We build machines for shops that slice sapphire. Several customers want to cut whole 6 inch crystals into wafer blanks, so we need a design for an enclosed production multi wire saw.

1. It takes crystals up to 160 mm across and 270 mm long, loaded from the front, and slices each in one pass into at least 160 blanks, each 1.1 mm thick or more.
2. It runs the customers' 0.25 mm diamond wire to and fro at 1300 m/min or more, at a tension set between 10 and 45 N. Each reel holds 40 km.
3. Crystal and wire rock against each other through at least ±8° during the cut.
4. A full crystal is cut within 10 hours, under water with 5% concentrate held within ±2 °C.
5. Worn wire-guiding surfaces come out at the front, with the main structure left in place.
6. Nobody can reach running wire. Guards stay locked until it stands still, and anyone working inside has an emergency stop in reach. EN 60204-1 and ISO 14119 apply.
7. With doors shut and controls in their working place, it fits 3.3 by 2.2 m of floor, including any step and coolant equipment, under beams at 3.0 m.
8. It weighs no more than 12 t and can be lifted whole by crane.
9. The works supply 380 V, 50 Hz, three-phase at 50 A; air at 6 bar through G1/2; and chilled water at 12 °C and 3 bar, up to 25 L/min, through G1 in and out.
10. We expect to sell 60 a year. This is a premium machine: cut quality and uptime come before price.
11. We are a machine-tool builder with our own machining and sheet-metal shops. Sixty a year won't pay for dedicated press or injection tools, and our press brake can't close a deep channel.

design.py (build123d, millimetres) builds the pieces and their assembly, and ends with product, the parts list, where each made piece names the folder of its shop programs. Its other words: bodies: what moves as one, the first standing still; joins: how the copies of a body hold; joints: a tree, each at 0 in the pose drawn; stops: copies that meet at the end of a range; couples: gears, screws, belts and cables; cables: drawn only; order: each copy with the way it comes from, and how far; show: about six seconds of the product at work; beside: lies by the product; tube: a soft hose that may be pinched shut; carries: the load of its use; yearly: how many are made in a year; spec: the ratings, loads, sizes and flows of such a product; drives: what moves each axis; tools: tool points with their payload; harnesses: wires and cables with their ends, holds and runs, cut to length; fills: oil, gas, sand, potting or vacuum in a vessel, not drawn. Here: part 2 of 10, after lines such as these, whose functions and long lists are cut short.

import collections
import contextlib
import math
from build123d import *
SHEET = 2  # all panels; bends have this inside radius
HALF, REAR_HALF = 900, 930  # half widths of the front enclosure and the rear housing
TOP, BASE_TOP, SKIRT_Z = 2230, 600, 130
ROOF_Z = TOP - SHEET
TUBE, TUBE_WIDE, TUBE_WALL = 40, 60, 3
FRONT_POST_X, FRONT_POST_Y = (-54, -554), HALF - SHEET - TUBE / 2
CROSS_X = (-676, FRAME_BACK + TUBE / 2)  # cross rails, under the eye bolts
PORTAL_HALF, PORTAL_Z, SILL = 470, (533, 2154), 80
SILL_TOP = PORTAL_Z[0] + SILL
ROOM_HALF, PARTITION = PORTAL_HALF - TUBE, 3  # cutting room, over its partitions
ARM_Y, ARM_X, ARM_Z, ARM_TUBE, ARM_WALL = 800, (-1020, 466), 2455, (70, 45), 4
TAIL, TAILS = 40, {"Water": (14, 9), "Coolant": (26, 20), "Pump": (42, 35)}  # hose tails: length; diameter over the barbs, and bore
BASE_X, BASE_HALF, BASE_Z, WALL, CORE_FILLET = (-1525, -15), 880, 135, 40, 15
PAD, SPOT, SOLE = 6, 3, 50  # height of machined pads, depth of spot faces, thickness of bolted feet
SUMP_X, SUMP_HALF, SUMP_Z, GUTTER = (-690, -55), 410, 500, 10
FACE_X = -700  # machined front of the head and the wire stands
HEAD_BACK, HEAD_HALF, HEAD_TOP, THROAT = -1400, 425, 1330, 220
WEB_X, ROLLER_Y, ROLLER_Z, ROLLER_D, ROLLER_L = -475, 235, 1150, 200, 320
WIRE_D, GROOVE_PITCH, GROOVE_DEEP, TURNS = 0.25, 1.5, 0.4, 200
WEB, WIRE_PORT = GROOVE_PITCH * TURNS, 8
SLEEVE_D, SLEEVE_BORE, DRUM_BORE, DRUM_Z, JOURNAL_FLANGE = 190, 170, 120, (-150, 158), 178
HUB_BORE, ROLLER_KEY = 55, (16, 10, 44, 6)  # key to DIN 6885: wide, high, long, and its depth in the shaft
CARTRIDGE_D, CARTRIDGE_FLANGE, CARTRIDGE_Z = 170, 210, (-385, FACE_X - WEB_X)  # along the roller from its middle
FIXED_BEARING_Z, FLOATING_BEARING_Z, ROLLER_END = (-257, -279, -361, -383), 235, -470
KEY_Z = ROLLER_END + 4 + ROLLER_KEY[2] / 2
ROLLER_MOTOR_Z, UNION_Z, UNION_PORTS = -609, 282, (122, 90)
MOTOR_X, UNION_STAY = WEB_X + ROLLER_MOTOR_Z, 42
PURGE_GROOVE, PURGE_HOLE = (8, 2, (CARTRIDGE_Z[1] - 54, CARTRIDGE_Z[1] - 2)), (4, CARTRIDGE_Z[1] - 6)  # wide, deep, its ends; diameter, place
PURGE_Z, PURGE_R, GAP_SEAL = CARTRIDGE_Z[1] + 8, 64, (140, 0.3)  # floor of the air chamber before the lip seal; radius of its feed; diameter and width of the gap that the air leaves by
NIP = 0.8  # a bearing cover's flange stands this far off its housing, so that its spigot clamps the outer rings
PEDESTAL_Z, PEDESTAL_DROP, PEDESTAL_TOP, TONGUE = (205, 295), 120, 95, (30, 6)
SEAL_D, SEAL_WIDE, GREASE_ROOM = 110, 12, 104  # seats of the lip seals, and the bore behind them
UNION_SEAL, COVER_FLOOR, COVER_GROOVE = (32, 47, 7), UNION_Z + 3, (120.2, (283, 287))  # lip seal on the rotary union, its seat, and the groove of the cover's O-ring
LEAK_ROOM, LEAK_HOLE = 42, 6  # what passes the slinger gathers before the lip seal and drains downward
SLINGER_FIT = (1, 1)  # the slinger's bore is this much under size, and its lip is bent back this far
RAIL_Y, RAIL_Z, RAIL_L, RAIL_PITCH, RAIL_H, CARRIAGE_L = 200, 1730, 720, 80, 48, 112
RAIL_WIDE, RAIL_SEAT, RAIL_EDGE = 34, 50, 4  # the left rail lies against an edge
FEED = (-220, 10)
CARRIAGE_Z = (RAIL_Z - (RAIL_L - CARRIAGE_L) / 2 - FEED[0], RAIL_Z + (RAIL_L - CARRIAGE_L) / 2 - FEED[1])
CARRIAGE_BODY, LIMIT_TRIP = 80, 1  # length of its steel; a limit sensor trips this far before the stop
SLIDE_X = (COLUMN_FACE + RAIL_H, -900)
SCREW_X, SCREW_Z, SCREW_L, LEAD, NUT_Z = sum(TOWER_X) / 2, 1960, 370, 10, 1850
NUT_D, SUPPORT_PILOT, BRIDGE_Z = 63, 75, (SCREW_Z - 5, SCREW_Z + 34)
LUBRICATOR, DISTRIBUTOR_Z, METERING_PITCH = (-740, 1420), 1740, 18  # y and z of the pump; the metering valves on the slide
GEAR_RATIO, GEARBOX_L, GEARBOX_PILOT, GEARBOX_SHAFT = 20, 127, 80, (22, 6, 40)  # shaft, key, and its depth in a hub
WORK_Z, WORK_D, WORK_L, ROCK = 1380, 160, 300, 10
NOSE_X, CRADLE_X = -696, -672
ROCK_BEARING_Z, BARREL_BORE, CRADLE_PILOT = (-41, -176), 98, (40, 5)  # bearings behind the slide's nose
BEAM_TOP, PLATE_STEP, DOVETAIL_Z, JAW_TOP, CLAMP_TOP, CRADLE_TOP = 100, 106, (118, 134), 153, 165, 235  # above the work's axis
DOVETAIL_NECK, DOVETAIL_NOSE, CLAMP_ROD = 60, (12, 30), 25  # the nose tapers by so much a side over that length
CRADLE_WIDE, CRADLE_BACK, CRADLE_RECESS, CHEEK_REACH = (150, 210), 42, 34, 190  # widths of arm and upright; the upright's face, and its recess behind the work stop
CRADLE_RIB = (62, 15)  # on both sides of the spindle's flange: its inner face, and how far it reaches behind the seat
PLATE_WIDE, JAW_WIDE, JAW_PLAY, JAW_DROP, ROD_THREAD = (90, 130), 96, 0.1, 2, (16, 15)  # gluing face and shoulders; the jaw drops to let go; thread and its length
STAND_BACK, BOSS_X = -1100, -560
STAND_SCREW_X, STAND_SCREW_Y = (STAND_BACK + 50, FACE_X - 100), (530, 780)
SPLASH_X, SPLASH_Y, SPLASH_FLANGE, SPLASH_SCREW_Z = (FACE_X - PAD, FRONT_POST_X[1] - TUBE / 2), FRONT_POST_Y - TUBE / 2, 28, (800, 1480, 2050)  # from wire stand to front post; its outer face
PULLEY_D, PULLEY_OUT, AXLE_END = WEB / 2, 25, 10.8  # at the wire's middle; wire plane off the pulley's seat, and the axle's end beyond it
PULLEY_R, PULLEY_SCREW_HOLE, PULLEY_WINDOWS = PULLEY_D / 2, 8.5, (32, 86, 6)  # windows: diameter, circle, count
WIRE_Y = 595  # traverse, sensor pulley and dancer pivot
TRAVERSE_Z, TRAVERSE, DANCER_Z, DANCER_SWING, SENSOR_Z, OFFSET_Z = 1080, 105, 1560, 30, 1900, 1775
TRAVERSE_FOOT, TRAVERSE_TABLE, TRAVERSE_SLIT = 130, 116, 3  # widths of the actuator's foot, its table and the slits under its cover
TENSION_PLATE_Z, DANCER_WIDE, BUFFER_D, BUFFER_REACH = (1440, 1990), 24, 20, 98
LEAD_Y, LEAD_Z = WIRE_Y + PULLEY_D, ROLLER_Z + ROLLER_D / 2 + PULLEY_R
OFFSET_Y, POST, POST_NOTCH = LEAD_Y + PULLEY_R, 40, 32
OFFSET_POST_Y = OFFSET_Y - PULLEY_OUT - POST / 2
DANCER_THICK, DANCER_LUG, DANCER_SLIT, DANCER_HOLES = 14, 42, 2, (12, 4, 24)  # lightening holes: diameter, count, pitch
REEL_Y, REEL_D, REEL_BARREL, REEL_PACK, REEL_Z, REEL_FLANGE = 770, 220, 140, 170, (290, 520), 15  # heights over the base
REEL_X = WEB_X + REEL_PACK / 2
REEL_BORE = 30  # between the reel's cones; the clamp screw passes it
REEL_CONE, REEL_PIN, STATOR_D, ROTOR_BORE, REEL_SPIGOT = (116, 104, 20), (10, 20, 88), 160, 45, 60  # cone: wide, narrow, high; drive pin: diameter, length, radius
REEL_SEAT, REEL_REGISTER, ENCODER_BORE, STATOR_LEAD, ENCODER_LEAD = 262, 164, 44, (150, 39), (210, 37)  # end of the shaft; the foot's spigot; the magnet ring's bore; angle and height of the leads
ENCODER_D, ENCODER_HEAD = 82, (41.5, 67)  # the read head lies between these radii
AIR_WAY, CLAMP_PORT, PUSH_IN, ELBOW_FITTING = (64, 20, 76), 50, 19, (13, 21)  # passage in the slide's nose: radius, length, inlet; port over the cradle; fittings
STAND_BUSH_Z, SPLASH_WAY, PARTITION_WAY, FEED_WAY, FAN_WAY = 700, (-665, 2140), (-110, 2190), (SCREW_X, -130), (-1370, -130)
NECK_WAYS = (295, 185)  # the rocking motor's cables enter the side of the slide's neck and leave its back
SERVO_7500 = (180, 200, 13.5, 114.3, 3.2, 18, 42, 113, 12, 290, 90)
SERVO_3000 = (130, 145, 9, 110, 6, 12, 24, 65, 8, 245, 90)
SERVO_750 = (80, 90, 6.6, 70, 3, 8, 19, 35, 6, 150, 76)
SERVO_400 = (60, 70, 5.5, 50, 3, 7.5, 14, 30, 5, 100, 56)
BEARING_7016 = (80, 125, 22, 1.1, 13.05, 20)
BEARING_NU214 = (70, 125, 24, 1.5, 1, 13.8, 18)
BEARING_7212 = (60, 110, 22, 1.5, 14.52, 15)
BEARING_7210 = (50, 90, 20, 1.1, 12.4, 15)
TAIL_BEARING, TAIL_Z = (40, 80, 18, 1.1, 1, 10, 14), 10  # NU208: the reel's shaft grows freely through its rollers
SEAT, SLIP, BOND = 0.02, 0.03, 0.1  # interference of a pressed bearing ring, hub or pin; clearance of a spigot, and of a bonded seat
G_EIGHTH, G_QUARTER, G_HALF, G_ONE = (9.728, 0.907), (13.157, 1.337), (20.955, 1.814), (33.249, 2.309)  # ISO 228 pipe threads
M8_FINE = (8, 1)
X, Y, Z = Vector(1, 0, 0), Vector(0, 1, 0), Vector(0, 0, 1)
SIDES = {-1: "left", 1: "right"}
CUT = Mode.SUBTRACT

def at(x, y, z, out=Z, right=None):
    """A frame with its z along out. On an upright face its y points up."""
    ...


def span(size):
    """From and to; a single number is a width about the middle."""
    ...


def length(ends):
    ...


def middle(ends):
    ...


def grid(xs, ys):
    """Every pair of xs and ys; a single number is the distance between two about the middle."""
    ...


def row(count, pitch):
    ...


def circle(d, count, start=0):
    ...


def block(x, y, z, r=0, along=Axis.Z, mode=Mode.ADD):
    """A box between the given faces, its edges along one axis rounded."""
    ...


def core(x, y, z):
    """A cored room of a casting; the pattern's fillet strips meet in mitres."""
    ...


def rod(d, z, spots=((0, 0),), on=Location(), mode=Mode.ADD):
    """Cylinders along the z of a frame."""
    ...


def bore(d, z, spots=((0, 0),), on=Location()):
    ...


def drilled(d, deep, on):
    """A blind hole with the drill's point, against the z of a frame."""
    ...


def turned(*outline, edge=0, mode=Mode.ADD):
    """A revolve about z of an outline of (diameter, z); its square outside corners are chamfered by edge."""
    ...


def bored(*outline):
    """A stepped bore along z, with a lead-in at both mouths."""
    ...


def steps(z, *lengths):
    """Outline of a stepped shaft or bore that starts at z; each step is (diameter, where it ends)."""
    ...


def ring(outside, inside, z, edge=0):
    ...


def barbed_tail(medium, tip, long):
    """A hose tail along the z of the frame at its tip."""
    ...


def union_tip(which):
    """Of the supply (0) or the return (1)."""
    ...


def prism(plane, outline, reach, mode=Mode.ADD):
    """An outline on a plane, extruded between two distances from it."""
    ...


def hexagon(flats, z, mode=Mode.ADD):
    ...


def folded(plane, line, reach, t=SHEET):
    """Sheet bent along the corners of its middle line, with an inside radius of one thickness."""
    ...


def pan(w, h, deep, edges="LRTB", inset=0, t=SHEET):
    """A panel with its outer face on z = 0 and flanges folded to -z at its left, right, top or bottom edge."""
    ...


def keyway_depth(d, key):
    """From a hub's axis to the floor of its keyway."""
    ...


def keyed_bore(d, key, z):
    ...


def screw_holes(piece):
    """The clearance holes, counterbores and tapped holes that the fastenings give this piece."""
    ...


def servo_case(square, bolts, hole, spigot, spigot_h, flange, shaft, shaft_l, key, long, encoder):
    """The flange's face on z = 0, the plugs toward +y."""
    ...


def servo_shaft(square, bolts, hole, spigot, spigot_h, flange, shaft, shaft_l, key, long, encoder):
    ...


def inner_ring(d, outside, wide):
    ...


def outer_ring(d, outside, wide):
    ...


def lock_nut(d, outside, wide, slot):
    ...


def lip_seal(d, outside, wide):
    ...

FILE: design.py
def wire_stand_casting(s, stock=0):
    """Box behind a wire room, with bosses for the traverse and the tension plate and pads for the posts."""
    face, boss, floor, y = FACE_X - PAD, BOSS_X + stock, BASE_TOP + SOLE - PAD, (s * (ROOM_HALF + PAD), s * BASE_HALF)
    block((STAND_BACK, face), y, (BASE_TOP + PAD, ROOF_Z - PAD), 10)
    block((face, boss), (s * WIRE_Y - 100, s * WIRE_Y + 100), TENSION_PLATE_Z, 10, Axis.X)
    block((face, boss), [s * WIRE_Y + y for y in span(TRAVERSE_FOOT + PAD)], (TRAVERSE_Z - 170, TRAVERSE_Z + 150), 10, Axis.X)
    block((face + 25, BOSS_X - 35), 2 * HALF, (TRAVERSE_Z - 100, TRAVERSE_Z + 80), 25, Axis.Y, CUT)
    block((FACE_X - 60, face - 10), (s * (ROOM_HALF - stock), y[0]), (HEAD_TOP + 70, ROOF_Z - 130))  # pad of the partition
    block((face, FACE_X + stock), (s * OFFSET_POST_Y - 25, s * OFFSET_POST_Y + 25), (OFFSET_Z - 55, OFFSET_Z + 55), 8, Axis.X)
    rod(100, (face, FACE_X + stock), on=at(0, s * LEAD_Y, LEAD_Z, X))
    for z in ((floor, 1000), (1040, 1400), (1440, ROOF_Z - PAD - WALL)):
        core((STAND_BACK - 20, face - WALL), (y[0] + s * WALL, y[1] - s * WALL), z)
    for x in STAND_SCREW_X:
        block((x - 50, x + 50), y, (BASE_TOP - stock, BASE_TOP + PAD), 10)  # soles
        block((x - 25, x + 25), (s * (STAND_SCREW_Y[0] - 25), s * (STAND_SCREW_Y[1] + 25)), (floor, BASE_TOP + SOLE + stock), 20)
    block((FACE_X - 60, boss), (s * WIRE_Y - 70, s * WIRE_Y + 70), (TENSION_PLATE_Z[0] + WALL, TENSION_PLATE_Z[1] - WALL), 10, Axis.X, CUT)
    bore(80, 2 * HALF, [(0, 830), (0, 2080)], at(middle((STAND_BACK, FACE_X)), 0, 0, -Y))  # cable and lifting holes
    bore(60, (FACE_X - 60, FACE_X), on=at(0, s * LEAD_Y, STAND_BUSH_Z, X))
    if s > 0:  # seat of the pendant arm, and the way of its cables
        block((ARM_X[0] - 68, ARM_X[0] + 68), (ARM_Y - 68, ARM_Y + 68), (ROOF_Z - PAD, ROOF_Z + stock), 10)
        bore(40, (ROOF_Z - PAD - WALL - 1, ROOF_Z + stock), [(ARM_X[0], ARM_Y)])


def make_wire_stand_left():  # Supply side
    with BuildPart() as part:
        wire_stand_casting(-1)
        screw_holes("Wire stand left")
    return part.part


def make_wire_stand_right():  # Take-up side; it also carries the pendant arm
    with BuildPart() as part:
        wire_stand_casting(1)
        screw_holes("Wire stand right")
    return part.part


def make_levelling_mount():
    with BuildPart() as part:
        turned((0, 0), (165, 0), (165, 26), (155, 32), (24, 34), (24, 110), (0, 110))
        hexagon(55, (33, 48))
    return part.part


# ---------------------------------------------------------------- roller unit, along z from the middle of the web
def key_seat(width, high, mode=Mode.ADD):
    floor = HUB_BORE / 2 - ROLLER_KEY[3]
    with BuildSketch(Plane.ZX.offset(floor)) as outline:
        with Locations((KEY_Z, 0)):
            SlotOverall(ROLLER_KEY[2], width)
    extrude(outline.sketch, high, mode=mode)


def make_roller_core():  # Hollow drum that narrows, past a slinger, to the driven journal
    with BuildPart() as part:
        d, back, front, land = BEARING_7016[0], FIXED_BEARING_Z[3] + 1, FIXED_BEARING_Z[0] + BEARING_7016[2], SLEEVE_BORE - SLIP
        turned((0, ROLLER_END), *steps(ROLLER_END, (HUB_BORE + SEAT, ROLLER_END + 50), (66, -405), (d, back - 5), (d - 3, back)), (d - 1, back),
               *steps(back + 2, (d + SEAT, front - 4), (d - 1, front), (90, PURGE_Z + 4), (GAP_SEAL[0], -200), (150, -192), (120, -178), (SLEEVE_D, -ROLLER_L / 2), (land, -110), (SLEEVE_BORE - 1, 108), (land, DRUM_Z[1])),
               (DRUM_BORE + 2, DRUM_Z[1]), *steps(DRUM_Z[1] - 3, (DRUM_BORE, DRUM_Z[0])), (0, DRUM_Z[0]), edge=1)
        key_seat(ROLLER_KEY[0] - SEAT, ROLLER_KEY[1], CUT)
        screw_holes("Roller core")
    return part.part


def make_roller_key():
    with BuildPart() as part:
        key_seat(*ROLLER_KEY[:2])
    return part.part


def make_roller_journal():  # Shuts the drum on an O-ring and runs in the floating bearing
    with BuildPart() as part:
        d, spigot, end = BEARING_NU214[0], DRUM_BORE - SLIP, FLOATING_BEARING_Z + BEARING_NU214[2] - 1
        turned(*steps(138, (spigot, 144), (115.2, 148), (spigot, DRUM_Z[1]), (168, JOURNAL_FLANGE), (85, FLOATING_BEARING_Z), (d + SEAT, end), (d - 3, end + 5), (d, UNION_Z - 1.5)), (d - 3, UNION_Z),
               *steps(UNION_Z, (G_HALF[0], UNION_Z - 20), (tap_drill(*G_HALF), 138)), edge=0.5)
        screw_holes("Roller journal")
    return part.part


def make_journal_o_ring():
    with BuildPart() as part:
        Torus(59.1, 1.5)
    return part.part


def make_roller_sleeve():  # The shell that is exchanged with its coating
    with BuildPart() as part:
        rod(SLEEVE_D, ROLLER_L)
        bored(*steps(-ROLLER_L / 2, (SLEEVE_BORE, ROLLER_L / 2)))
    return part.part


def make_roller_coating():  # 90 Shore A, with a 90 degree groove for each turn of wire
    with BuildPart() as part:
        grooves = [corner for z in row(TURNS + 1, GROOVE_PITCH) for corner in ((ROLLER_D, z - GROOVE_DEEP), (ROLLER_D - 2 * GROOVE_DEEP, z), (ROLLER_D, z + GROOVE_DEEP))]
        turned((ROLLER_D, -ROLLER_L / 2), *grooves, (ROLLER_D, ROLLER_L / 2), *steps(ROLLER_L / 2, (SLEEVE_D, -ROLLER_L / 2)))
    return part.part


def make_sleeve_ring():  # Presses the sleeve against the core's shoulder
    with BuildPart() as part:
        turned((SLEEVE_D, ROLLER_L / 2), (SLEEVE_D, 190), (SLEEVE_D - 4, 192), *steps(192, (100, JOURNAL_FLANGE + 0.2), (SLEEVE_BORE + 1, ROLLER_L / 2)), edge=0.5)
        screw_holes("Sleeve ring")
    return part.part


def make_cartridge():  # Housing of the fixed bearing; purge air enters on the wet side of the lip seal and blows out round the core
    with BuildPart() as part:
        back, seat = CARTRIDGE_Z
        block(CARTRIDGE_FLANGE, CARTRIDGE_FLANGE, (seat, seat + 20), 20)
        turned((0, back), (CARTRIDGE_D - 3, back), *steps(back + 3, (CARTRIDGE_D - SLIP, back + 45), (CARTRIDGE_D - 2, seat - 45), (CARTRIDGE_D - SLIP, seat)), (0, seat))
        bored(*steps(back, (BEARING_7016[1], FIXED_BEARING_Z[0] + BEARING_7016[2]), (GREASE_ROOM, PURGE_Z - SEAL_WIDE), (SEAL_D, PURGE_Z - 1)), (SEAL_D + 2, PURGE_Z),
              *steps(PURGE_Z, (GAP_SEAL[0] + 2 * GAP_SEAL[1], seat + 20)))
        wide, deep, ends = PURGE_GROOVE  # air, from the relieved waist
        with BuildSketch(Plane.XZ.offset(CARTRIDGE_D / 2 - deep)) as groove:
            with Locations((0, middle(ends))):
                SlotOverall(length(ends), wide, 90)
        extrude(groove.sketch, deep, mode=CUT)
        drilled(PURGE_HOLE[0], CARTRIDGE_D / 2 - PURGE_R + 2, at(0, -CARTRIDGE_D / 2, PURGE_HOLE[1], -Y))
        bore(PURGE_HOLE[0] - 1, (PURGE_HOLE[1], PURGE_Z), [(0, -PURGE_R)])
        screw_holes("Cartridge")
    return part.part


def make_cartridge_cover():  # Clamps the outer rings, and makes a gap seal with the lock nut
    with BuildPart() as part:
        back = CARTRIDGE_Z[0]
        turned(*steps(back - 12, (166, back - NIP), (124.9, FIXED_BEARING_Z[3])), *steps(FIXED_BEARING_Z[3], (106, back - 12)), edge=0.5)
        screw_holes("Cartridge cover")
    return part.part


def make_inner_spacer():  # Ground with the outer one to set the preload between the two opposed pairs
    with BuildPart() as part:
        ring(93, 80.1, (0, FIXED_BEARING_Z[1] - FIXED_BEARING_Z[2] - BEARING_7016[2]), 0.5)
    return part.part


def make_outer_spacer():
    with BuildPart() as part:
        ring(124.9, 112, (0, FIXED_BEARING_Z[1] - FIXED_BEARING_Z[2] - BEARING_7016[2]), 0.5)
    return part.part


def pedestal_casting(stock=0):
    """Relieved foot, barrel and a boss for the nipple and the probe, drafted both ways from the parting."""
    with BuildSketch(Plane.XY.offset(middle(PEDESTAL_Z))) as outline:
        sole, foot, crown = -PEDESTAL_DROP - TONGUE[1] - 3, 35 + SPOT - PEDESTAL_DROP, PEDESTAL_TOP + 3
        half = [(22, sole), (22, sole + 26), (84, sole + 26), (84, sole), (140, sole), (140, foot), (80, foot), (80, 0), (30, 0), (30, crown)]
        Polygon(*half, *[(-x, y) for x, y in half[::-1]], align=None)
        Circle(90)
        fillet(outline.vertices().filter_by(lambda corner: sole + 1 < corner.Y < crown - 1 and abs(corner.Y) > 1), 8)
    extrude(outline.sketch, length(PEDESTAL_Z) / 2 + stock, both=True, taper=1.2)


def make_pedestal():  # Housing of the floating bearing; its tongue runs in a slot of the outboard stand
    with BuildPart() as part:
        pedestal_casting()
        block(300, (-PEDESTAL_DROP - TONGUE[1], PEDESTAL_TOP), PEDESTAL_Z, mode=Mode.INTERSECT)
        for s in SIDES:
            block((s * (TONGUE[0] - SLIP) / 2, s * 150), (-PEDESTAL_DROP - TONGUE[1], -PEDESTAL_DROP), PEDESTAL_Z, mode=CUT)
        bored(*steps(PEDESTAL_Z[0], (SEAL_D, PEDESTAL_Z[0] + SEAL_WIDE), (GREASE_ROOM, FLOATING_BEARING_Z), (BEARING_NU214[1], PEDESTAL_Z[1])))
        screw_holes("Pedestal")
    return part.part


def make_grease_nipple():
    with BuildPart() as part:
        turned((0, -5.5), *steps(-5.5, (M8_FINE[0], 0), (4.8, 6)), (6.5, 7.5), (6.5, 9), (4, 10.5), (0, 10.5))
        hexagon(9, (0, 3))
    return part.part


def probe(long):
    """Its sheath reaches the bearing's ring or housing."""
    turned((0, -long), *steps(-long, (6, -8), (M8_FINE[0], 0), (7, 30)), (0, 30))
    hexagon(12, (0, 6))


def make_cartridge_probe():
    with BuildPart() as part:
        probe(HEAD_TOP - ROLLER_Z - CARTRIDGE_D / 2)
    return part.part


def make_pedestal_probe():
    with BuildPart() as part:
        probe(PEDESTAL_TOP - BEARING_NU214[1] / 2)
    return part.part


def make_pedestal_cover():  # Shuts the bearing's room with an O-ring and a lip seal, which lies behind a slinger and a drained chamber
    with BuildPart() as part:
        face, (groove, (start, end)), (shaft, seat, wide) = PEDESTAL_Z[1], COVER_GROOVE, UNION_SEAL
        turned(*steps(FLOATING_BEARING_Z + 24, (124.9, start), (groove, end), (124.9, face + NIP), (166, face + 12)),
               *steps(face + 12, (shaft + 1, face + 10), (LEAK_ROOM, COVER_FLOOR + wide), (seat, COVER_FLOOR), (110, FLOATING_BEARING_Z + 24)), edge=0.5)
        screw_holes("Pedestal cover")
    return part.part


def make_cover_o_ring():
    with BuildPart() as part:
        Torus(COVER_GROOVE[0] / 2 + 1.5, 1.5)
    return part.part


def make_cover_seal():
    with BuildPart() as part:
        lip_seal(*UNION_SEAL)
    return part.part


def make_slinger():  # V-ring, stretched onto the rotary union; its lip presses on the cover's face at z = 0
    with BuildPart() as part:
        d, (under, press) = UNION_SEAL[0], SLINGER_FIT
        turned((d - under, 2.5), (d + 1, 2.5), (d + 7, -press), (d + 9, -press), (d + 4, 2.5), (d + 8, 2.5), (d + 7, 6), (d - under, 6))
    return part.part


def angular_inner(d, outside, wide, corner, ball, count):
    mean = (d + outside) / 4
    with BuildSketch(Plane.XZ) as section:
        Polygon((d / 2, 0), (mean - 0.3 * ball, 0), (mean - 0.3 * ball, wide), (d / 2, wide), align=None)
        with Locations((mean, wide / 2)):  # the cage
            Rectangle(0.24 * ball, 0.86 * wide)
    revolve(section.sketch.faces(), Axis.Z)
    chamfer(edges().filter_by(GeomType.CIRCLE).group_by(SortBy.RADIUS)[0], corner)
    with Locations((0, 0, wide / 2)):
        with PolarLocations(mean, count):
            Sphere(ball / 2)


def angular_outer(d, outside, wide, corner, ball, count):
    mean = (d + outside) / 4
    with BuildSketch(Plane.XZ) as section:  # a high shoulder at the back, relieved at the front
        Polygon((mean + 0.2 * ball, 0), (outside / 2, 0), (outside / 2, wide), (mean + 0.47 * ball, wide), (mean + 0.47 * ball, wide / 2), (mean + 0.2 * ball, wide / 2), align=None)
        with Locations((mean, wide / 2)):
            Circle(0.52 * ball, mode=Mode.SUBTRACT)
    revolve(section.sketch.faces(), Axis.Z)
    chamfer(edges().filter_by(GeomType.CIRCLE).group_by(SortBy.RADIUS)[-1], corner)


def roller_inner(d, outside, wide, corner, rows, roller, count):
    mean, long = (d + outside) / 4, 0.66 * wide / rows
    Cylinder(mean - 0.3 * roller, wide, align=(Align.CENTER, Align.CENTER, Align.MIN))
    with Locations((0, 0, wide / 2)):
        Cylinder(mean + 0.12 * roller, 0.9 * wide)  # the cage
        Cylinder(mean - 0.12 * roller, 0.9 * wide, mode=Mode.SUBTRACT)
        Cylinder(mean - 0.3 * roller, 0.9 * wide)
    for k in range(rows):
        with BuildSketch(Plane.XY.offset(wide * (k + 0.5) / rows - long / 2)) as section:
            with PolarLocations(mean, count):
                Circle(roller / 2)
        extrude(section.sketch, long)
    Cylinder(d / 2, 3 * wide, mode=Mode.SUBTRACT)
    chamfer(edges().filter_by(GeomType.CIRCLE).group_by(SortBy.RADIUS)[0], corner * 0.6)


def roller_outer(d, outside, wide, corner, rows, roller, count):
    Cylinder(outside / 2, wide, align=(Align.CENTER, Align.CENTER, Align.MIN))
    chamfer(edges(), corner)
    Cylinder((d + outside) / 4 + roller / 2 + 0.05, 3 * wide, mode=Mode.SUBTRACT)


def make_fixed_bearing_inner():
    with BuildPart() as part:
        angular_inner(*BEARING_7016)
    return part.part


def make_fixed_bearing_outer():
    with BuildPart() as part:
        angular_outer(*BEARING_7016)
    return part.part


def make_floating_bearing_inner():
    with BuildPart() as part:
        roller_inner(*BEARING_NU214)
    return part.part


def make_floating_bearing_outer():
    with BuildPart() as part:
        roller_outer(*BEARING_NU214)
    return part.part


def make_rocking_bearing_inner():
    with BuildPart() as part:
        angular_inner(*BEARING_7212)
    return part.part


def make_rocking_bearing_outer():
    with BuildPart() as part:
        angular_outer(*BEARING_7212)
    return part.part


def make_reel_bearing_inner():
    with BuildPart() as part:
        angular_inner(*BEARING_7210)
    return part.part


def make_reel_bearing_outer():
    with BuildPart() as part:
        angular_outer(*BEARING_7210)
    return part.part


def make_tail_bearing_inner():
    with BuildPart() as part:
        roller_inner(*TAIL_BEARING)
    return part.part


def make_tail_bearing_outer():
    with BuildPart() as part:
        roller_outer(*TAIL_BEARING)
    return part.part


def make_pulley_bearing_inner():
    with BuildPart() as part:
        inner_ring(15, 32, 9)
    return part.part


def make_pulley_bearing_outer():
    with BuildPart() as part:
        outer_ring(15, 32, 9)
    return part.part


def make_lock_nut_m80():
    with BuildPart() as part:
        lock_nut(80, 105, 18, 8)
        turned((93, 17), (106, 17), (106, 18), (93, 18), mode=CUT)
    return part.part


def make_lock_nut_m70():
    with BuildPart() as part:
        lock_nut(70, 92, 18, 8)
        turned((84, 17), (93, 17), (93, 18), (84, 18), mode=CUT)
    return part.part


def make_lock_nut_m60():
    with BuildPart() as part:
        lock_nut(60, 80, 16, 7)
        turned((73, 15), (81, 15), (81, 16), (73, 16), mode=CUT)
    return part.part


def make_lock_nut_m50():
    with BuildPart() as part:
        lock_nut(50, 70, 14, 6)
        turned((62, 13), (71, 13), (71, 14), (62, 14), mode=CUT)
    return part.part


def make_lock_nut_m30():
    with BuildPart() as part:
        lock_nut(30, 45, 12, 5)
    return part.part


def make_cartridge_seal():
    with BuildPart() as part:
        lip_seal(90, 110, 12)
    return part.part


def make_pedestal_seal():
    with BuildPart() as part:
        lip_seal(85, 110, 12)
    return part.part


def make_rocking_seal():
    with BuildPart() as part:
        lip_seal(80, 110, 10)
    return part.part


def jaw_hub(d, key):
    """Hub of a size 42 jaw coupling, with its four jaws on z = 0."""
    rod(95, (-50, 0))
    for a in range(0, 360, 90):
        prism(Plane.XY.rotated((0, 0, a)), [(24, -4), (46, -11), (46, 11), (24, 4)], (0, 24))
    keyed_bore(d, key, (-50, 0))


def make_roller_hub():
    with BuildPart() as part:
        jaw_hub(55, 16)
    return part.part


def make_motor_hub():
    with BuildPart() as part:
        jaw_hub(42 - SEAT, 12)
    return part.part


def make_coupling_spider():
    with BuildPart() as part:
        ring(92, 40, (0, 26))
        for a in range(0, 360, 45):
            prism(Plane.XY.rotated((0, 0, a)), [(24, -4), (46, -11), (48, 0), (46, 11), (24, 4)], (0, 26), CUT)
    return part.part


def make_roller_motor_case():
    with BuildPart() as part:
        servo_case(*SERVO_7500)
        screw_holes("Roller motor case")
    return part.part


def make_roller_motor_shaft():
    with BuildPart() as part:
        servo_shaft(*SERVO_7500)
    return part.part


def make_union_rotor():
    with BuildPart() as part:
        turned(*steps(-15, (G_HALF[0], 0), (32, 36), (20, 50), (30, 60), (20, 85)), *steps(85, (14, -15)))
    return part.part


def make_union_body():  # With two hose tails, a fork for its stay, and a fixed supply tube that reaches the far end of the drum
    with BuildPart() as part:
        turned(*steps(-400, (10, 95)), *steps(95, (20.2, 60.1), (30.2, 49.9), (20.2, 37)), *steps(37, (57, 135)), (0, 135), (0, 128), *steps(128, (8, -400)))
        block(26, (20, UNION_STAY + 10), (40, 48), 3)
        block(10.5, (UNION_STAY - 7, UNION_STAY + 10), (40, 48), mode=CUT)
        for which, deep in enumerate((70, 62)):
            barbed_tail("Water", union_tip(which), TAIL + 4)
            bore(7.5, (-deep, 0), on=union_tip(which))
    return part.part


def make_union_stay():  # Keeps the union's body from turning
    with BuildPart() as part:
        turned((0, -13), *steps(-13, (8, 0), (10, 30), (16, 37)), (0, 37), edge=0.4)
        hexagon(5, (33, 37), CUT)
    return part.part


# ---------------------------------------------------------------- feed axis
def rail_section(long, play, mode):
    w, n, h = RAIL_WIDE / 2 + play, 12.5 + play, 29
    half = [(w, -play), (w, 0.45 * h), (n, 0.58 * h), (n, 0.68 * h), (w, 0.8 * h), (w, h + play)]
    prism(Plane.XZ, half + [(-x, z) for x, z in half[::-1]], long, mode)


def make_feed_rail():
    with BuildPart() as part:
        rail_section(RAIL_L, 0, Mode.ADD)
        screw_holes("Feed rail")
    return part.part


def make_feed_carriage():
    with BuildPart() as part:
        block(68, CARRIAGE_BODY, (7.5, RAIL_H))
        block(100, CARRIAGE_BODY, (RAIL_H - 18, RAIL_H))
        block(66, CARRIAGE_L, (7.5, RAIL_H - 2))
        rail_section(CARRIAGE_L, 0.1, CUT)
        screw_holes("Feed carriage")
    return part.part


def make_stop_block():
    with BuildPart() as part:
        block(44, 30, (0, 40), 2)
        screw_holes("Stop block")
    return part.part


def make_limit_sensor():  # It senses the side of a carriage
    with BuildPart() as part:
        block(36, 14, (0, 50), 2)
        screw_holes("Limit sensor")
    return part.part


def make_feed_screw():
    with BuildPart() as part:
        turned((0, -118), *steps(-118, (25, -80), (30, 0), (40, SCREW_L)), (0, SCREW_L))
    return part.part


def make_feed_nut():
    with BuildPart() as part:
        rod(93, (-14, 0))
        block(93, 70, (-14, 0), mode=Mode.INTERSECT)
        rod(NUT_D, (0, 69))
        bore(40, (-14, 69))
        screw_holes("Feed nut")
    return part.part


def make_nut_bracket():
    with BuildPart() as part:
        block((-48, SLIDE_X[0] - SCREW_X), 110, (0, 65))
        fillet(part.edges().filter_by(Axis.Z).group_by(Axis.X)[0], 20)
        bored(*steps(0, (NUT_D + SLIP, 65)))
        screw_holes("Nut bracket")
    return part.part


def make_screw_support_housing():
    with BuildPart() as part:
        rod(117, (-64, -34))
        block(93, 93, (-64, -34), mode=Mode.INTERSECT)
        rod(SUPPORT_PILOT, (-34, -2))
        turned((0, -64), *steps(-64, (40.2, -50.1), (46.2, -15.9), (40.2, -2)), (0, -2), mode=CUT)
        screw_holes("Screw support housing")
    return part.part


def make_screw_support_inner():
    with BuildPart() as part:
        turned(*steps(-66, (40, -50), (46, -16), (40, 0)), *steps(0, (30, -66)))
    return part.part


def make_feed_coupling():
    with BuildPart() as part:
        turned(*steps(0, (66, 31), (56, 52), (66, 83)), *steps(83, (22, 52), (50, 36), (25, 0)))
        keyed_bore(22, 6, (52, 83))
    return part.part


def make_feed_motor_plate():
    with BuildPart() as part:
        block((-75, 55), 240, (0, 15), 6)
        bored(*steps(0, (GEARBOX_PILOT, 15)))
        screw_holes("Feed motor plate")
    return part.part


def make_gearbox_housing():
    with BuildPart() as part:
        block(90, 90, (-8, 0), 6)
        rod(86, (-GEARBOX_L, 0))
        block(90, 90, (-GEARBOX_L, 30 - GEARBOX_L), 6)
        rod(GEARBOX_PILOT, (0, 10))
        bore(22.2, (-60, 10))
        bore(36.2, (-GEARBOX_L, -39.9))
        bore(70, (-GEARBOX_L, 4 - GEARBOX_L))
        screw_holes("Gearbox housing")
    return part.part


def make_gearbox_shaft():
    with BuildPart() as part:
        rod(36, (-60.9, -40))  # planet carrier
        rod(22, (-40, 48))
        block(6, (0, 13.4), (16, 44))
    return part.part


def make_gearbox_hub():
    with BuildPart() as part:
        rod(36, (6 - GEARBOX_L, -61))
        keyed_bore(19, 6, (-GEARBOX_L, 42 - GEARBOX_L))
    return part.part


def make_axis_motor_case():
    with BuildPart() as part:
        servo_case(*SERVO_750)
        screw_holes("Axis motor case")
    return part.part


def make_axis_motor_shaft():
    with BuildPart() as part:
        servo_shaft(*SERVO_750)
    return part.part


def make_lubricator():  # Gear pump and timer on a clear tank; the outlet is at +x
    with BuildPart() as part:
        block(170, (-142, -12), (2, 125), 12, Axis.Y)
        block(176, 24, (0, 125), 6, Axis.Y)
        block(215, 24, (0, 4), 4)
        block((-84, 50), (12, 108), (6, 115), 8, Axis.Y)
        rod(34, (12, 34), on=at(68, 0, 26, Y))  # filler
        block((62, 82), (12, 36), (53, 72))
        rod(10, (82, 93), on=at(0, 28, 62.5, X))
        screw_holes("Lubricator")
    return part.part


def make_distributor():  # A metering valve for each carriage and for the ball nut; the inlet is at +x
    with BuildPart() as part:
        block(120, 30, (0, 20), 2)
        rod(10, (15, 40), grid(row(5, METERING_PITCH), 0), at(0, 0, 14, Y))
        rod(10, (60, 70), on=at(0, 0, 14, X))
        screw_holes("Distributor")
    return part.part


# ---------------------------------------------------------------- slide and rocking unit: z along the rocking axis, y up
def slide_casting(stock=0):
    """Saddle, hollow neck and the barrel of the rocking spindle, from its nose."""
    back, seat = (x - NOSE_X for x in SLIDE_X)
    face, low, high = seat + SPOT, CARRIAGE_Z[0] - WORK_Z - 50, CARRIAGE_Z[1] - WORK_Z + 50
    block(2 * RAIL_Y + 120, (low, high), (back + PAD, face), 15)
    with Locations(*grid(2 * RAIL_Y, [z - WORK_Z for z in CARRIAGE_Z]), (0, NUT_Z + 32 - WORK_Z)):
        block(110, 86, (back - stock, back + PAD), 8)  # pads of the carriages and the nut bracket
    block(190, (-95, 370), (face, -34), 60)
    block(190, (200, 370), (face, -34))
    for s in SIDES:
        prism(Plane.YZ, [(370, face), (high - 15, face), (370, -34)], (s * 65, s * 95))
    core(130, (100, 340), (face + 30, -64))
    bore(70, 200, on=at(0, 170, (face - 34) / 2, X))  # core and lifting holes
    bore(60, (0, 100), on=at(0, NECK_WAYS[0], (face - 34) / 2, X))
    bore(60, (face, face + 40), [(0, NECK_WAYS[1])])
    rod(174, (seat - stock, face))
    rod(150, (-34, stock))
    block(24, (60, AIR_WAY[2] + stock), (-34, -10))  # pad of the clamp's air fitting
    bore(BARREL_BORE - 2 * stock, (seat - stock, stock))


def make_slide():
    with BuildPart() as part:
        slide_casting()
        bore(BEARING_7212[1] - SEAT, (SLIDE_X[1] - NOSE_X, ROCK_BEARING_Z[1] + BEARING_7212[2]))
        bore(BEARING_7212[1] - SEAT, (ROCK_BEARING_Z[0], 0))
        screw_holes("Slide")
    return part.part


def make_rocking_spindle():  # The gearbox's shaft slides into it by hand and drives by its key, which has no play in the keyway
    with BuildPart() as part:
        (front, rear), (d, _, wide), (shaft, key, deep) = ROCK_BEARING_Z, BEARING_7212[:3], GEARBOX_SHAFT
        face, end, pilot = CRADLE_X - NOSE_X, rear - 24, CRADLE_X - NOSE_X + CRADLE_PILOT[1]
        turned((0, end + deep), *steps(end + deep, (shaft + SEAT, end)), (d - 3, end),
               *steps(end + 1.5, (d, rear - 4), (d - 3, rear + 1), (d + SEAT, rear + wide + 2), (d - 1, front - 2), (d + SEAT, front + wide), (72, -14)), (77, -14),
               *steps(-11, (80, 8), (108, face), (CRADLE_PILOT[0] - SLIP, pilot)), (0, pilot), edge=0.5)
        block(key, (0, keyway_depth(shaft, key) + 1), (end, end + deep), 1, mode=CUT)
        screw_holes("Rocking spindle")
    return part.part


def make_rocking_spacer():  # Between the inner rings; ground to the slide's shoulders to set the preload
    with BuildPart() as part:
        ring(72, BEARING_7212[0] + 0.1, (0, length(ROCK_BEARING_Z) - BEARING_7212[2]), 0.5)
    return part.part


def make_rocking_gear_plate():  # Its spigot centres the gearbox in the slide's bore
    with BuildPart() as part:
        turned(*steps(0, (170, 12), (BEARING_7212[1] - SEAT - SLIP, 16)), (GEARBOX_PILOT + 6, 16), *steps(13, (GEARBOX_PILOT, 0)), edge=0.5)
        screw_holes("Rocking gear plate")
    return part.part


def cradle_casting(stock=0):
    """From the spindle's flange it reaches forward over the work, with pads for that flange and the clamp. A cheek on each side of the clamp ties the arm to the upright, which has two ribs behind."""
    centre, underside, top, (arm, upright) = WEB_X - CRADLE_X, CLAMP_TOP + SPOT, CRADLE_TOP + stock, CRADLE_WIDE
    reach, knee = centre + WORK_L / 2, DOVETAIL_Z[0]
    prism(Plane.YZ, [(knee - 8, SPOT), (top, SPOT), (top, reach), (underside, reach), (underside, CRADLE_RECESS), (knee - 8, CRADLE_RECESS)], arm)
    fillet(edges().filter_by(Axis.X).sort_by_distance((0, underside, CRADLE_RECESS))[0], 7)
    block(upright, (-70, knee), (SPOT, CRADLE_BACK))
    fillet(edges().filter_by(Axis.Z).group_by(Axis.Y)[0], 35)
    for s in SIDES:
        prism(Plane.YZ, [(knee, SPOT), (top, SPOT), (top, CHEEK_REACH), (underside + 10, CHEEK_REACH), (knee, CRADLE_BACK + 30)], (s * arm / 2, s * upright / 2))
        prism(Plane.YZ, [(-35, SPOT), (0, -CRADLE_RIB[1]), (underside - 20, -CRADLE_RIB[1]), (CRADLE_TOP - 15, SPOT)], (s * CRADLE_RIB[0], s * upright / 2))
    rod(116, (-stock, SPOT))
    block(140, (CLAMP_TOP - stock, underside), (centre - 130, centre + 130), 10, Axis.Y)


def make_cradle():
    with BuildPart() as part:
        cradle_casting()
        bore(CRADLE_PILOT[0], (0, CRADLE_PILOT[1] + 1))
        screw_holes("Cradle")
    return part.part


def dovetail_half(high, play=0):
    """Half the width of the 60 degree dovetail at a height over the work's axis."""
    return DOVETAIL_NECK / 2 + play + (high - DOVETAIL_Z[0]) * math.tan(math.radians(30))


def dovetail(half, mode=Mode.ADD):
    prism(Plane.XY, half + [(-x, y) for x, y in half[::-1]], WORK_L, mode)


def make_work_clamp():  # Guides the jaw; the work plate is drawn up against its two rails, and the cut presses it the same way
    with BuildPart() as part:
        block(140, (DOVETAIL_Z[0], CLAMP_TOP), WORK_L, 3, Axis.Y)
        block(JAW_WIDE, (DOVETAIL_Z[0], JAW_TOP + 1), WORK_L, mode=CUT)
        screw_holes("Work clamp")
    return part.part


def make_clamp_jaw():  # Hangs on the cylinder's rod; once it has dropped, the work plate slides loosely in its dovetail
    with BuildPart() as part:
        low, roof = (y + JAW_DROP for y in DOVETAIL_Z)
        block(JAW_WIDE - JAW_PLAY, (low, JAW_TOP), WORK_L - 1, 3, Axis.Y)
        dovetail([(dovetail_half(low + 1), low), (dovetail_half(low + 1), low + 1), (dovetail_half(roof), roof)], CUT)
        screw_holes("Clamp jaw")
    return part.part


def make_work_stop():
    with BuildPart() as part:
        block(140, (DOVETAIL_Z[0] + 5, CLAMP_TOP - 2), (0, 5), 3)
        screw_holes("Work stop")
    return part.part


def make_work_plate():  # The dovetail's tapered nose leads it into the jaw; a loading handle screws into its front
    with BuildPart() as part:
        (neck, crown), (face, shoulder), (taper, long) = DOVETAIL_Z, (wide / 2 for wide in PLATE_WIDE), DOVETAIL_NOSE
        widest, foot, tip = dovetail_half(crown - 2), neck + 1, -WORK_L / 2
        dovetail([(face, BEAM_TOP), (face, PLATE_STEP), (shoulder, PLATE_STEP), (shoulder, neck), (widest, neck), (widest, foot), (dovetail_half(foot), foot), (widest, crown - 2), (widest, crown)])
        for s in SIDES:
            prism(Plane.ZX, [(tip, s * (widest - taper)), (tip + long, s * widest), (tip, s * widest)], (foot, crown), CUT)
        screw_holes("Work plate")
    return part.part


def make_beam():  # Resin strip in which the cut ends
    with BuildPart() as part:
        block(70, (WORK_D / 2 - 10, BEAM_TOP), WORK_L)
        bore(WORK_D, WORK_L)
    return part.part


def make_ingot():  # The work
    with BuildPart() as part:
        rod(WORK_D, WORK_L)
    return part.part


def make_clamp_cylinder_case():
    with BuildPart() as part:
        block(98, 98, (0, 70), 10)
        bore(25.1, (0, 20))
        bore(80.1, (20 - JAW_DROP, 38))
        screw_holes("Clamp cylinder case")
    return part.part


def make_clamp_cylinder_rod():
    with BuildPart() as part:
        (m, long), shoulder = ROD_THREAD, JAW_TOP - CRADLE_TOP
        turned((0, shoulder - long), (m - 3, shoulder - long), *steps(shoulder - long + 1.5, (m, shoulder), (CLAMP_ROD, 20), (80, 35)), (0, 35))
    return part.part


def make_shield():  # Slides over the bulkhead's slot
    with BuildPart() as part:
        block(236, (-340, 330), (0, SHEET), 10)
        bore(112, (0, SHEET))
        block(16, (0, AIR_WAY[0] + 8), (0, SHEET), 7, mode=CUT)  # for the clamp's air fitting
        screw_holes("Shield")
    return part.part


def make_shield_wiper():
    with BuildPart() as part:
        block(200, (FEED[0] - 100, FEED[1] + 100), (0, SHEET), 30)
        block(164, (FEED[0] - 82, FEED[1] + 82), (0, SHEET), 60, mode=CUT)
    return part.part


# ---------------------------------------------------------------- reel drive, along z from the base's top
def make_reel_foot():  # The tail bearing's outer ring is pressed in to a shoulder, over a room for grease
    with BuildPart() as part:
        turned(*steps(0, (250, 25), (REEL_REGISTER - SLIP, 32)), *steps(32, (TAIL_BEARING[1] - SEAT, TAIL_Z), (72, 0)), edge=1)
        screw_holes("Reel foot")
    return part.part


def make_reel_housing():  # Holds the stator and the upper bearings
    with BuildPart() as part:
        turned(*steps(25, (200, 243)), (196, 245), *steps(245, (BEARING_7210[1], 195), (80, 180), (150, 170), (STATOR_D - 4 * SEAT, 46)), *steps(44, (STATOR_D + 1, 33), (REEL_REGISTER, 25)), edge=1)  # shrunk on the stator
        screw_holes("Reel housing")
    return part.part


def make_reel_bearing_cap():  # Its gap seal has two grease grooves
    with BuildPart() as part:
        turned(*steps(235, (89.9, 245 + NIP), (140, 255)), *steps(255, (REEL_SPIGOT + 1, 251), (66, 248), (REEL_SPIGOT + 1, 245), (66, 242), (REEL_SPIGOT + 1, 238), (78, 235)), edge=0.5)
        screw_holes("Reel bearing cap")
    return part.part


def make_reel_shaft():
    with BuildPart() as part:
        d = BEARING_7210[0]
        turned((0, TAIL_Z), *steps(TAIL_Z, (TAIL_BEARING[0] + SEAT, TAIL_Z + TAIL_BEARING[2]), (ENCODER_BORE - BOND, 52)), *steps(55, (ROTOR_BORE + 2 * SEAT, 160), (47.6, 177)),
               *steps(178.2, (d, 192), (d - 2.3, 196), (d + SEAT, 235), (REEL_SPIGOT - SLIP, REEL_SEAT)), (0, REEL_SEAT), edge=0.5)
        screw_holes("Reel shaft")
    return part.part


def make_reel_stator():
    with BuildPart() as part:
        ring(STATOR_D, 100, (45, 170))
        with Locations(Rot(0, 0, STATOR_LEAD[0])):
            block((56, 72), 20, (33, 45), 3)  # the lead leaves the potted winding here
    return part.part


def make_reel_rotor():
    with BuildPart() as part:
        ring(98.6, ROTOR_BORE, (55, 160))
    return part.part


def make_encoder_ring():
    with BuildPart() as part:
        ring(ENCODER_D, ENCODER_BORE, (33, 43))
    return part.part


def make_encoder_head():
    with BuildPart() as part:
        block(ENCODER_HEAD, 32, (32, 40), 2)
        screw_holes("Encoder head")
    return part.part

def make_turntable():  # Centres the reel on its cone and drives it by a pin
    with BuildPart() as part:
        seat, (wide, narrow, high) = REEL_Z[0], REEL_CONE
        turned((0, REEL_SEAT), *steps(REEL_SEAT, (REEL_SPIGOT, REEL_SEAT - 4)), *steps(REEL_SEAT - 4, (REEL_D, seat)), (wide, seat), (narrow, seat + high), (0, seat + high), edge=1)
        screw_holes("Turntable")
    return part.part


def make_reel():  # Hardened and tempered, with a thick wall, as the wound wire squeezes its barrel with up to 574 MPa
    with BuildPart() as part:
        (low, high), (wide, narrow, cone) = REEL_Z, REEL_CONE
        turned(*steps(low, (REEL_D, low + REEL_FLANGE), (REEL_BARREL, high - REEL_FLANGE), (REEL_D, high)), (wide, high),
               *steps(high - cone, (narrow, high - cone - 1), (REEL_BORE, low + cone + 1), (narrow, low + cone)), (wide, low), edge=1.5)
        screw_holes("Reel")
    return part.part


def make_reel_cone():
    with BuildPart() as part:
        seat, (wide, narrow, high) = REEL_Z[1], REEL_CONE
        turned((narrow, seat - high), (wide, seat), *steps(seat, (150, seat + 13)), (146, seat + 15), (0, seat + 15), (0, seat - high), edge=1)
        screw_holes("Reel cone")
    return part.part


def make_wire_pack():
    with BuildPart() as part:
        ring(REEL_PACK, REEL_BARREL, (REEL_Z[0] + REEL_FLANGE, REEL_Z[1] - REEL_FLANGE))
    return part.part


# ---------------------------------------------------------------- pulleys, traverse and dancer
def make_pulley_hub():  # The wire runs on z = 0
    with BuildPart() as part:
        half = [(28, 2), (32 - SEAT, 2), (32 - SEAT, 11), (44, 11), (44, 3), (PULLEY_D - 10, 3)]
        turned(*half, *[(d, -z) for d, z in half[::-1]], edge=0.5)
        bore(PULLEY_WINDOWS[0], 6, circle(*PULLEY_WINDOWS[1:]))
    return part.part


def make_pulley_tread():  # Cast round the hub's rim
    with BuildPart() as part:
        half = [(PULLEY_D + 8, 3), (PULLEY_D + 8, 6), (PULLEY_D - 20, 6), (PULLEY_D - 20, 3), (PULLEY_D - 11, 3), (PULLEY_D - 10, 2.5)]
        turned((PULLEY_D - 2 * WIRE_D, 0), *half, *[(d, -z) for d, z in half[::-1]])
    return part.part


def pulley_axle(way):
    turned(*steps(-PULLEY_OUT, (24, -13), (19, -11), (14.99, AXLE_END)), *steps(AXLE_END, (way, -PULLEY_OUT)), edge=0.3)


def make_pulley_axle():
    with BuildPart() as part:
        pulley_axle(PULLEY_SCREW_HOLE)
    return part.part


def make_offset_axle():  # Tapped at both ends: for its cap, and for the screw that comes through the post
    with BuildPart() as part:
        pulley_axle(0)
        screw_holes("Offset axle")
    return part.part


def make_pulley_spacer():
    with BuildPart() as part:
        ring(19, 15.1, 4, 0.3)
    return part.part


def make_pulley_cap():  # Clamps the inner rings and shields the bearing
    with BuildPart() as part:
        turned(*steps(11, (19, 12), (35, 14)), *steps(14, (PULLEY_SCREW_HOLE, 11)), edge=0.3)
    return part.part


def make_traverse_base():  # Shut over its screw and ways; the carriage reaches out through a lip-sealed slit in each side. It runs along y, the motor at -y
    with BuildPart() as part:
        block(86, 366, (0, 44))
        block(TRAVERSE_FOOT, 300, (0, 10))
        block(62, 340, (10, 42), mode=CUT)
        block(86, 340, (32, 32 + TRAVERSE_SLIT), mode=CUT)
        block(60, (-250, -183), (2, 62))
        for s in SIDES:
            block(40, (s * (TRAVERSE + 55), s * 170), (17, 23))  # bumpers
        axis = at(0, 0, 32, Y)
        bore(10.1, (-200, 180), on=axis)
        bore(38, (-250, -200), on=axis)
        bore(SERVO_400[3], (-250, -246), on=axis)
        screw_holes("Traverse base")
    return part.part


def make_traverse_screw():
    with BuildPart() as part:
        turned((0, -217), *steps(-217, (10, -169.9), (15, 169.9), (10, 179)), (0, 179))
    return part.part


def make_traverse_carriage():  # Along z, about its screw
    with BuildPart() as part:
        block(61.9, (-15, 9.5), 110)
        block(TRAVERSE_TABLE, (0.1, TRAVERSE_SLIT - 0.1), 110)
        for s in SIDES:
            block((s * 44, s * TRAVERSE_TABLE / 2), (-4, 14), 110)
        bore(15.2, 110)
        screw_holes("Traverse carriage")
    return part.part


def make_traverse_coupling():
    with BuildPart() as part:
        rod(32, (-238, -204))
        bore(10, (-219, -204))
        keyed_bore(14, 5, (-238, -219))
    return part.part


def make_traverse_motor_case():
    with BuildPart() as part:
        servo_case(*SERVO_400)
        screw_holes("Traverse motor case")
    return part.part


def make_traverse_motor_shaft():
    with BuildPart() as part:
        servo_shaft(*SERVO_400)
    return part.part


def make_traverse_plate():
    with BuildPart() as part:
        block(TRAVERSE_TABLE, 60, (0, 14), 4)
        screw_holes("Traverse plate")
    return part.part


def make_tension_plate():  # Carries the dancer's motor, about whose axis it is drawn, and the force sensor
    with BuildPart() as part:
        block(200, [z - DANCER_Z for z in TENSION_PLATE_Z], (0, 20), 10)
        bore(SERVO_3000[3], (0, SERVO_3000[4] + 1))
        bore(SERVO_3000[6] + 16, (0, 20))
        screw_holes("Tension plate")
    return part.part


def make_dancer_motor_case():
    with BuildPart() as part:
        servo_case(*SERVO_3000)
        screw_holes("Dancer motor case")
    return part.part


def make_dancer_motor_shaft():
    with BuildPart() as part:
        servo_shaft(*SERVO_3000)
    return part.part


def dancer_holes():
    return [(0, PULLEY_R + 8 + y) for y in row(*DANCER_HOLES[1:])]


def dancer_outline(tip=PULLEY_D + 14):
    """The hub with its clamping lug, and the arm as far as a tip."""
    with BuildSketch() as outline:
        Circle(25)
        with Locations((0, -DANCER_LUG)):
            RectangleRounded(DANCER_WIDE, tip + DANCER_LUG, 3, align=(Align.CENTER, Align.MIN))
        fillet(outline.vertices().filter_by(lambda corner: 15 < abs(corner.Y) < 25), 6)
    return outline.sketch


def make_dancer_arm():  # Along y, with a keyed, slit hub
    with BuildPart() as part:
        extrude(dancer_outline(), -DANCER_THICK)
        extrude(dancer_outline(0), -2 * DANCER_THICK)
        keyed_bore(SERVO_3000[6], SERVO_3000[8], (-2 * DANCER_THICK, 0))
        block(DANCER_SLIT, (-DANCER_LUG, 0), (-2 * DANCER_THICK, 0), mode=CUT)
        bore(DANCER_HOLES[0], (-DANCER_THICK, 0), dancer_holes())
        screw_holes("Dancer arm")
    return part.part


def make_dancer_buffer():
    with BuildPart() as part:
        turned((0, -10), *steps(-10, (6, 0), (BUFFER_D, 40)), (0, 40))
    return part.part


def make_force_sensor():
    with BuildPart() as part:
        turned((0, 0), *steps(0, (64, 8), (38, 40)), (0, 40))
        screw_holes("Force sensor")
    return part.part


def make_offset_post():  # Square post with a place for the offset pulley of either side
    with BuildPart() as part:
        block(POST, POST, (0, WEB_X + PULLEY_R + POST / 2 - FACE_X), 4, Axis.X)
        block(POST, 100, (0, 15))
        fillet([edge for edge in part.edges().filter_by(Axis.X) if abs(edge.center().Z - 15) < 0.1 and abs(edge.center().Y) < POST], 10)
        screw_holes("Offset post")
    return part.part


def lead_post(s):
    """Reaches to the front end of the web on the left, and to its rear end on the right."""
    reach = WEB_X - s * WEB / 2 - PULLEY_OUT - FACE_X
    turned((0, 0), *steps(0, (90, 14)), (49, 14), *steps(16, (45, reach - 2)), (41, reach), (0, reach), edge=1)


def make_lead_post_left():  # The reel's clamp screw is drawn out through its notch
    with BuildPart() as part:
        lead_post(-1)
        with Locations((LEAD_Y - REEL_Y, 0, REEL_X - FACE_X)):
            block(POST_NOTCH, 60, POST_NOTCH, mode=CUT)
        screw_holes("Lead post left")
    return part.part


def make_lead_post_right():
    with BuildPart() as part:
        lead_post(1)
        screw_holes("Lead post right")
    return part.part


# ---------------------------------------------------------------- cutting room and coolant
def partition(s):
    """In the machine's x and z, notched for the cross rails; the wire passes a small hole at its end of the web."""
    block((FACE_X - 60, -SHEET), (BASE_TOP, ROOF_Z), PARTITION)
    block((-SHEET, TUBE - 4), (SILL_TOP + 2, PORTAL_Z[1] - TUBE - 2), PARTITION)
    for x, deep in ((CROSS_X[0], TUBE_WIDE), *[(x, TUBE) for x in FRONT_POST_X]):
        block((x - TUBE / 2 - 1, x + TUBE / 2 + 1), (ROOF_Z - deep - 1, ROOF_Z), PARTITION, mode=CUT)
    bore(WIRE_PORT, PARTITION, [(WEB_X - s * WEB / 2, LEAD_Z - PULLEY_R)])


def make_partition_left():
    with BuildPart() as part:
        partition(-1)
        screw_holes("Partition left")
    return part.part


def make_partition_right():
    with BuildPart() as part:
        partition(1)
        screw_holes("Partition right")
    return part.part


def splash_wall(s):
    """Shuts a wire room's outer rear corner, in the machine's frame. Its foot hangs in the gutter, and its top is notched for the cross rail."""
    rear, front, y = SPLASH_X[0] + SHEET / 2, SPLASH_X[1] - SHEET / 2, SPLASH_Y - SHEET / 2
    folded(Plane.XY, [(rear, s * (y - SPLASH_FLANGE)), (rear, s * y), (front, s * y), (front, s * (y + SPLASH_FLANGE))], (BASE_TOP - GUTTER / 2, ROOF_Z))
    block((front - 8, SPLASH_X[1]), 2 * HALF, (BASE_TOP - GUTTER, BASE_TOP), mode=CUT)
    block((SPLASH_X[0], CROSS_X[0] + TUBE / 2 + 1), 2 * HALF, (ROOF_Z - TUBE_WIDE - 1, ROOF_Z), mode=CUT)


def make_splash_wall_left():
    with BuildPart() as part:
        splash_wall(-1)
        screw_holes("Splash wall left")
    return part.part


def make_splash_wall_right():
    with BuildPart() as part:
        splash_wall(1)
        screw_holes("Splash wall right")
    return part.part


def make_bulkhead():  # Back wall of the cutting room, seen from behind
    with BuildPart() as part:
        pan(2 * (ROOM_HALF - PARTITION), ROOF_Z - BASE_TOP, 28, "LR", TUBE_WIDE + 5)
        with Locations((0, -middle((BASE_TOP, ROOF_Z)))):
            block(160, (WORK_Z + FEED[0] - 80, WORK_Z + FEED[1] + 80), 10, 60, mode=CUT)
            with Locations(*grid(2 * ROLLER_Y, [ROLLER_Z])):
                block(CARTRIDGE_FLANGE + 2, CARTRIDGE_FLANGE + 2, 10, 20, mode=CUT)
            with Locations(*grid(row(5, 36), [2135])):
                block(28, 54, 10, 6, mode=CUT)  # mist slots
        screw_holes("Bulkhead")
    return part.part


def make_mist_box():  # Leads from the bulkhead's slots to the roof
    with BuildPart() as part:
        pan(150, 200, 128, "LTB")
    return part.part


def make_catch_tray():  # Stands in the sump and keeps broken slices out of the drain
    with BuildPart() as part:
        folded(Plane.YZ, [(-285, 0), (-285, 160), (-190, 160), (-140, 110), (140, 110), (190, 160), (285, 160), (285, 0)], 320)
        with Locations(*grid(row(3, 100), row(9, 40))):
            block(80, 5, (100, 120), mode=CUT)
    return part.part
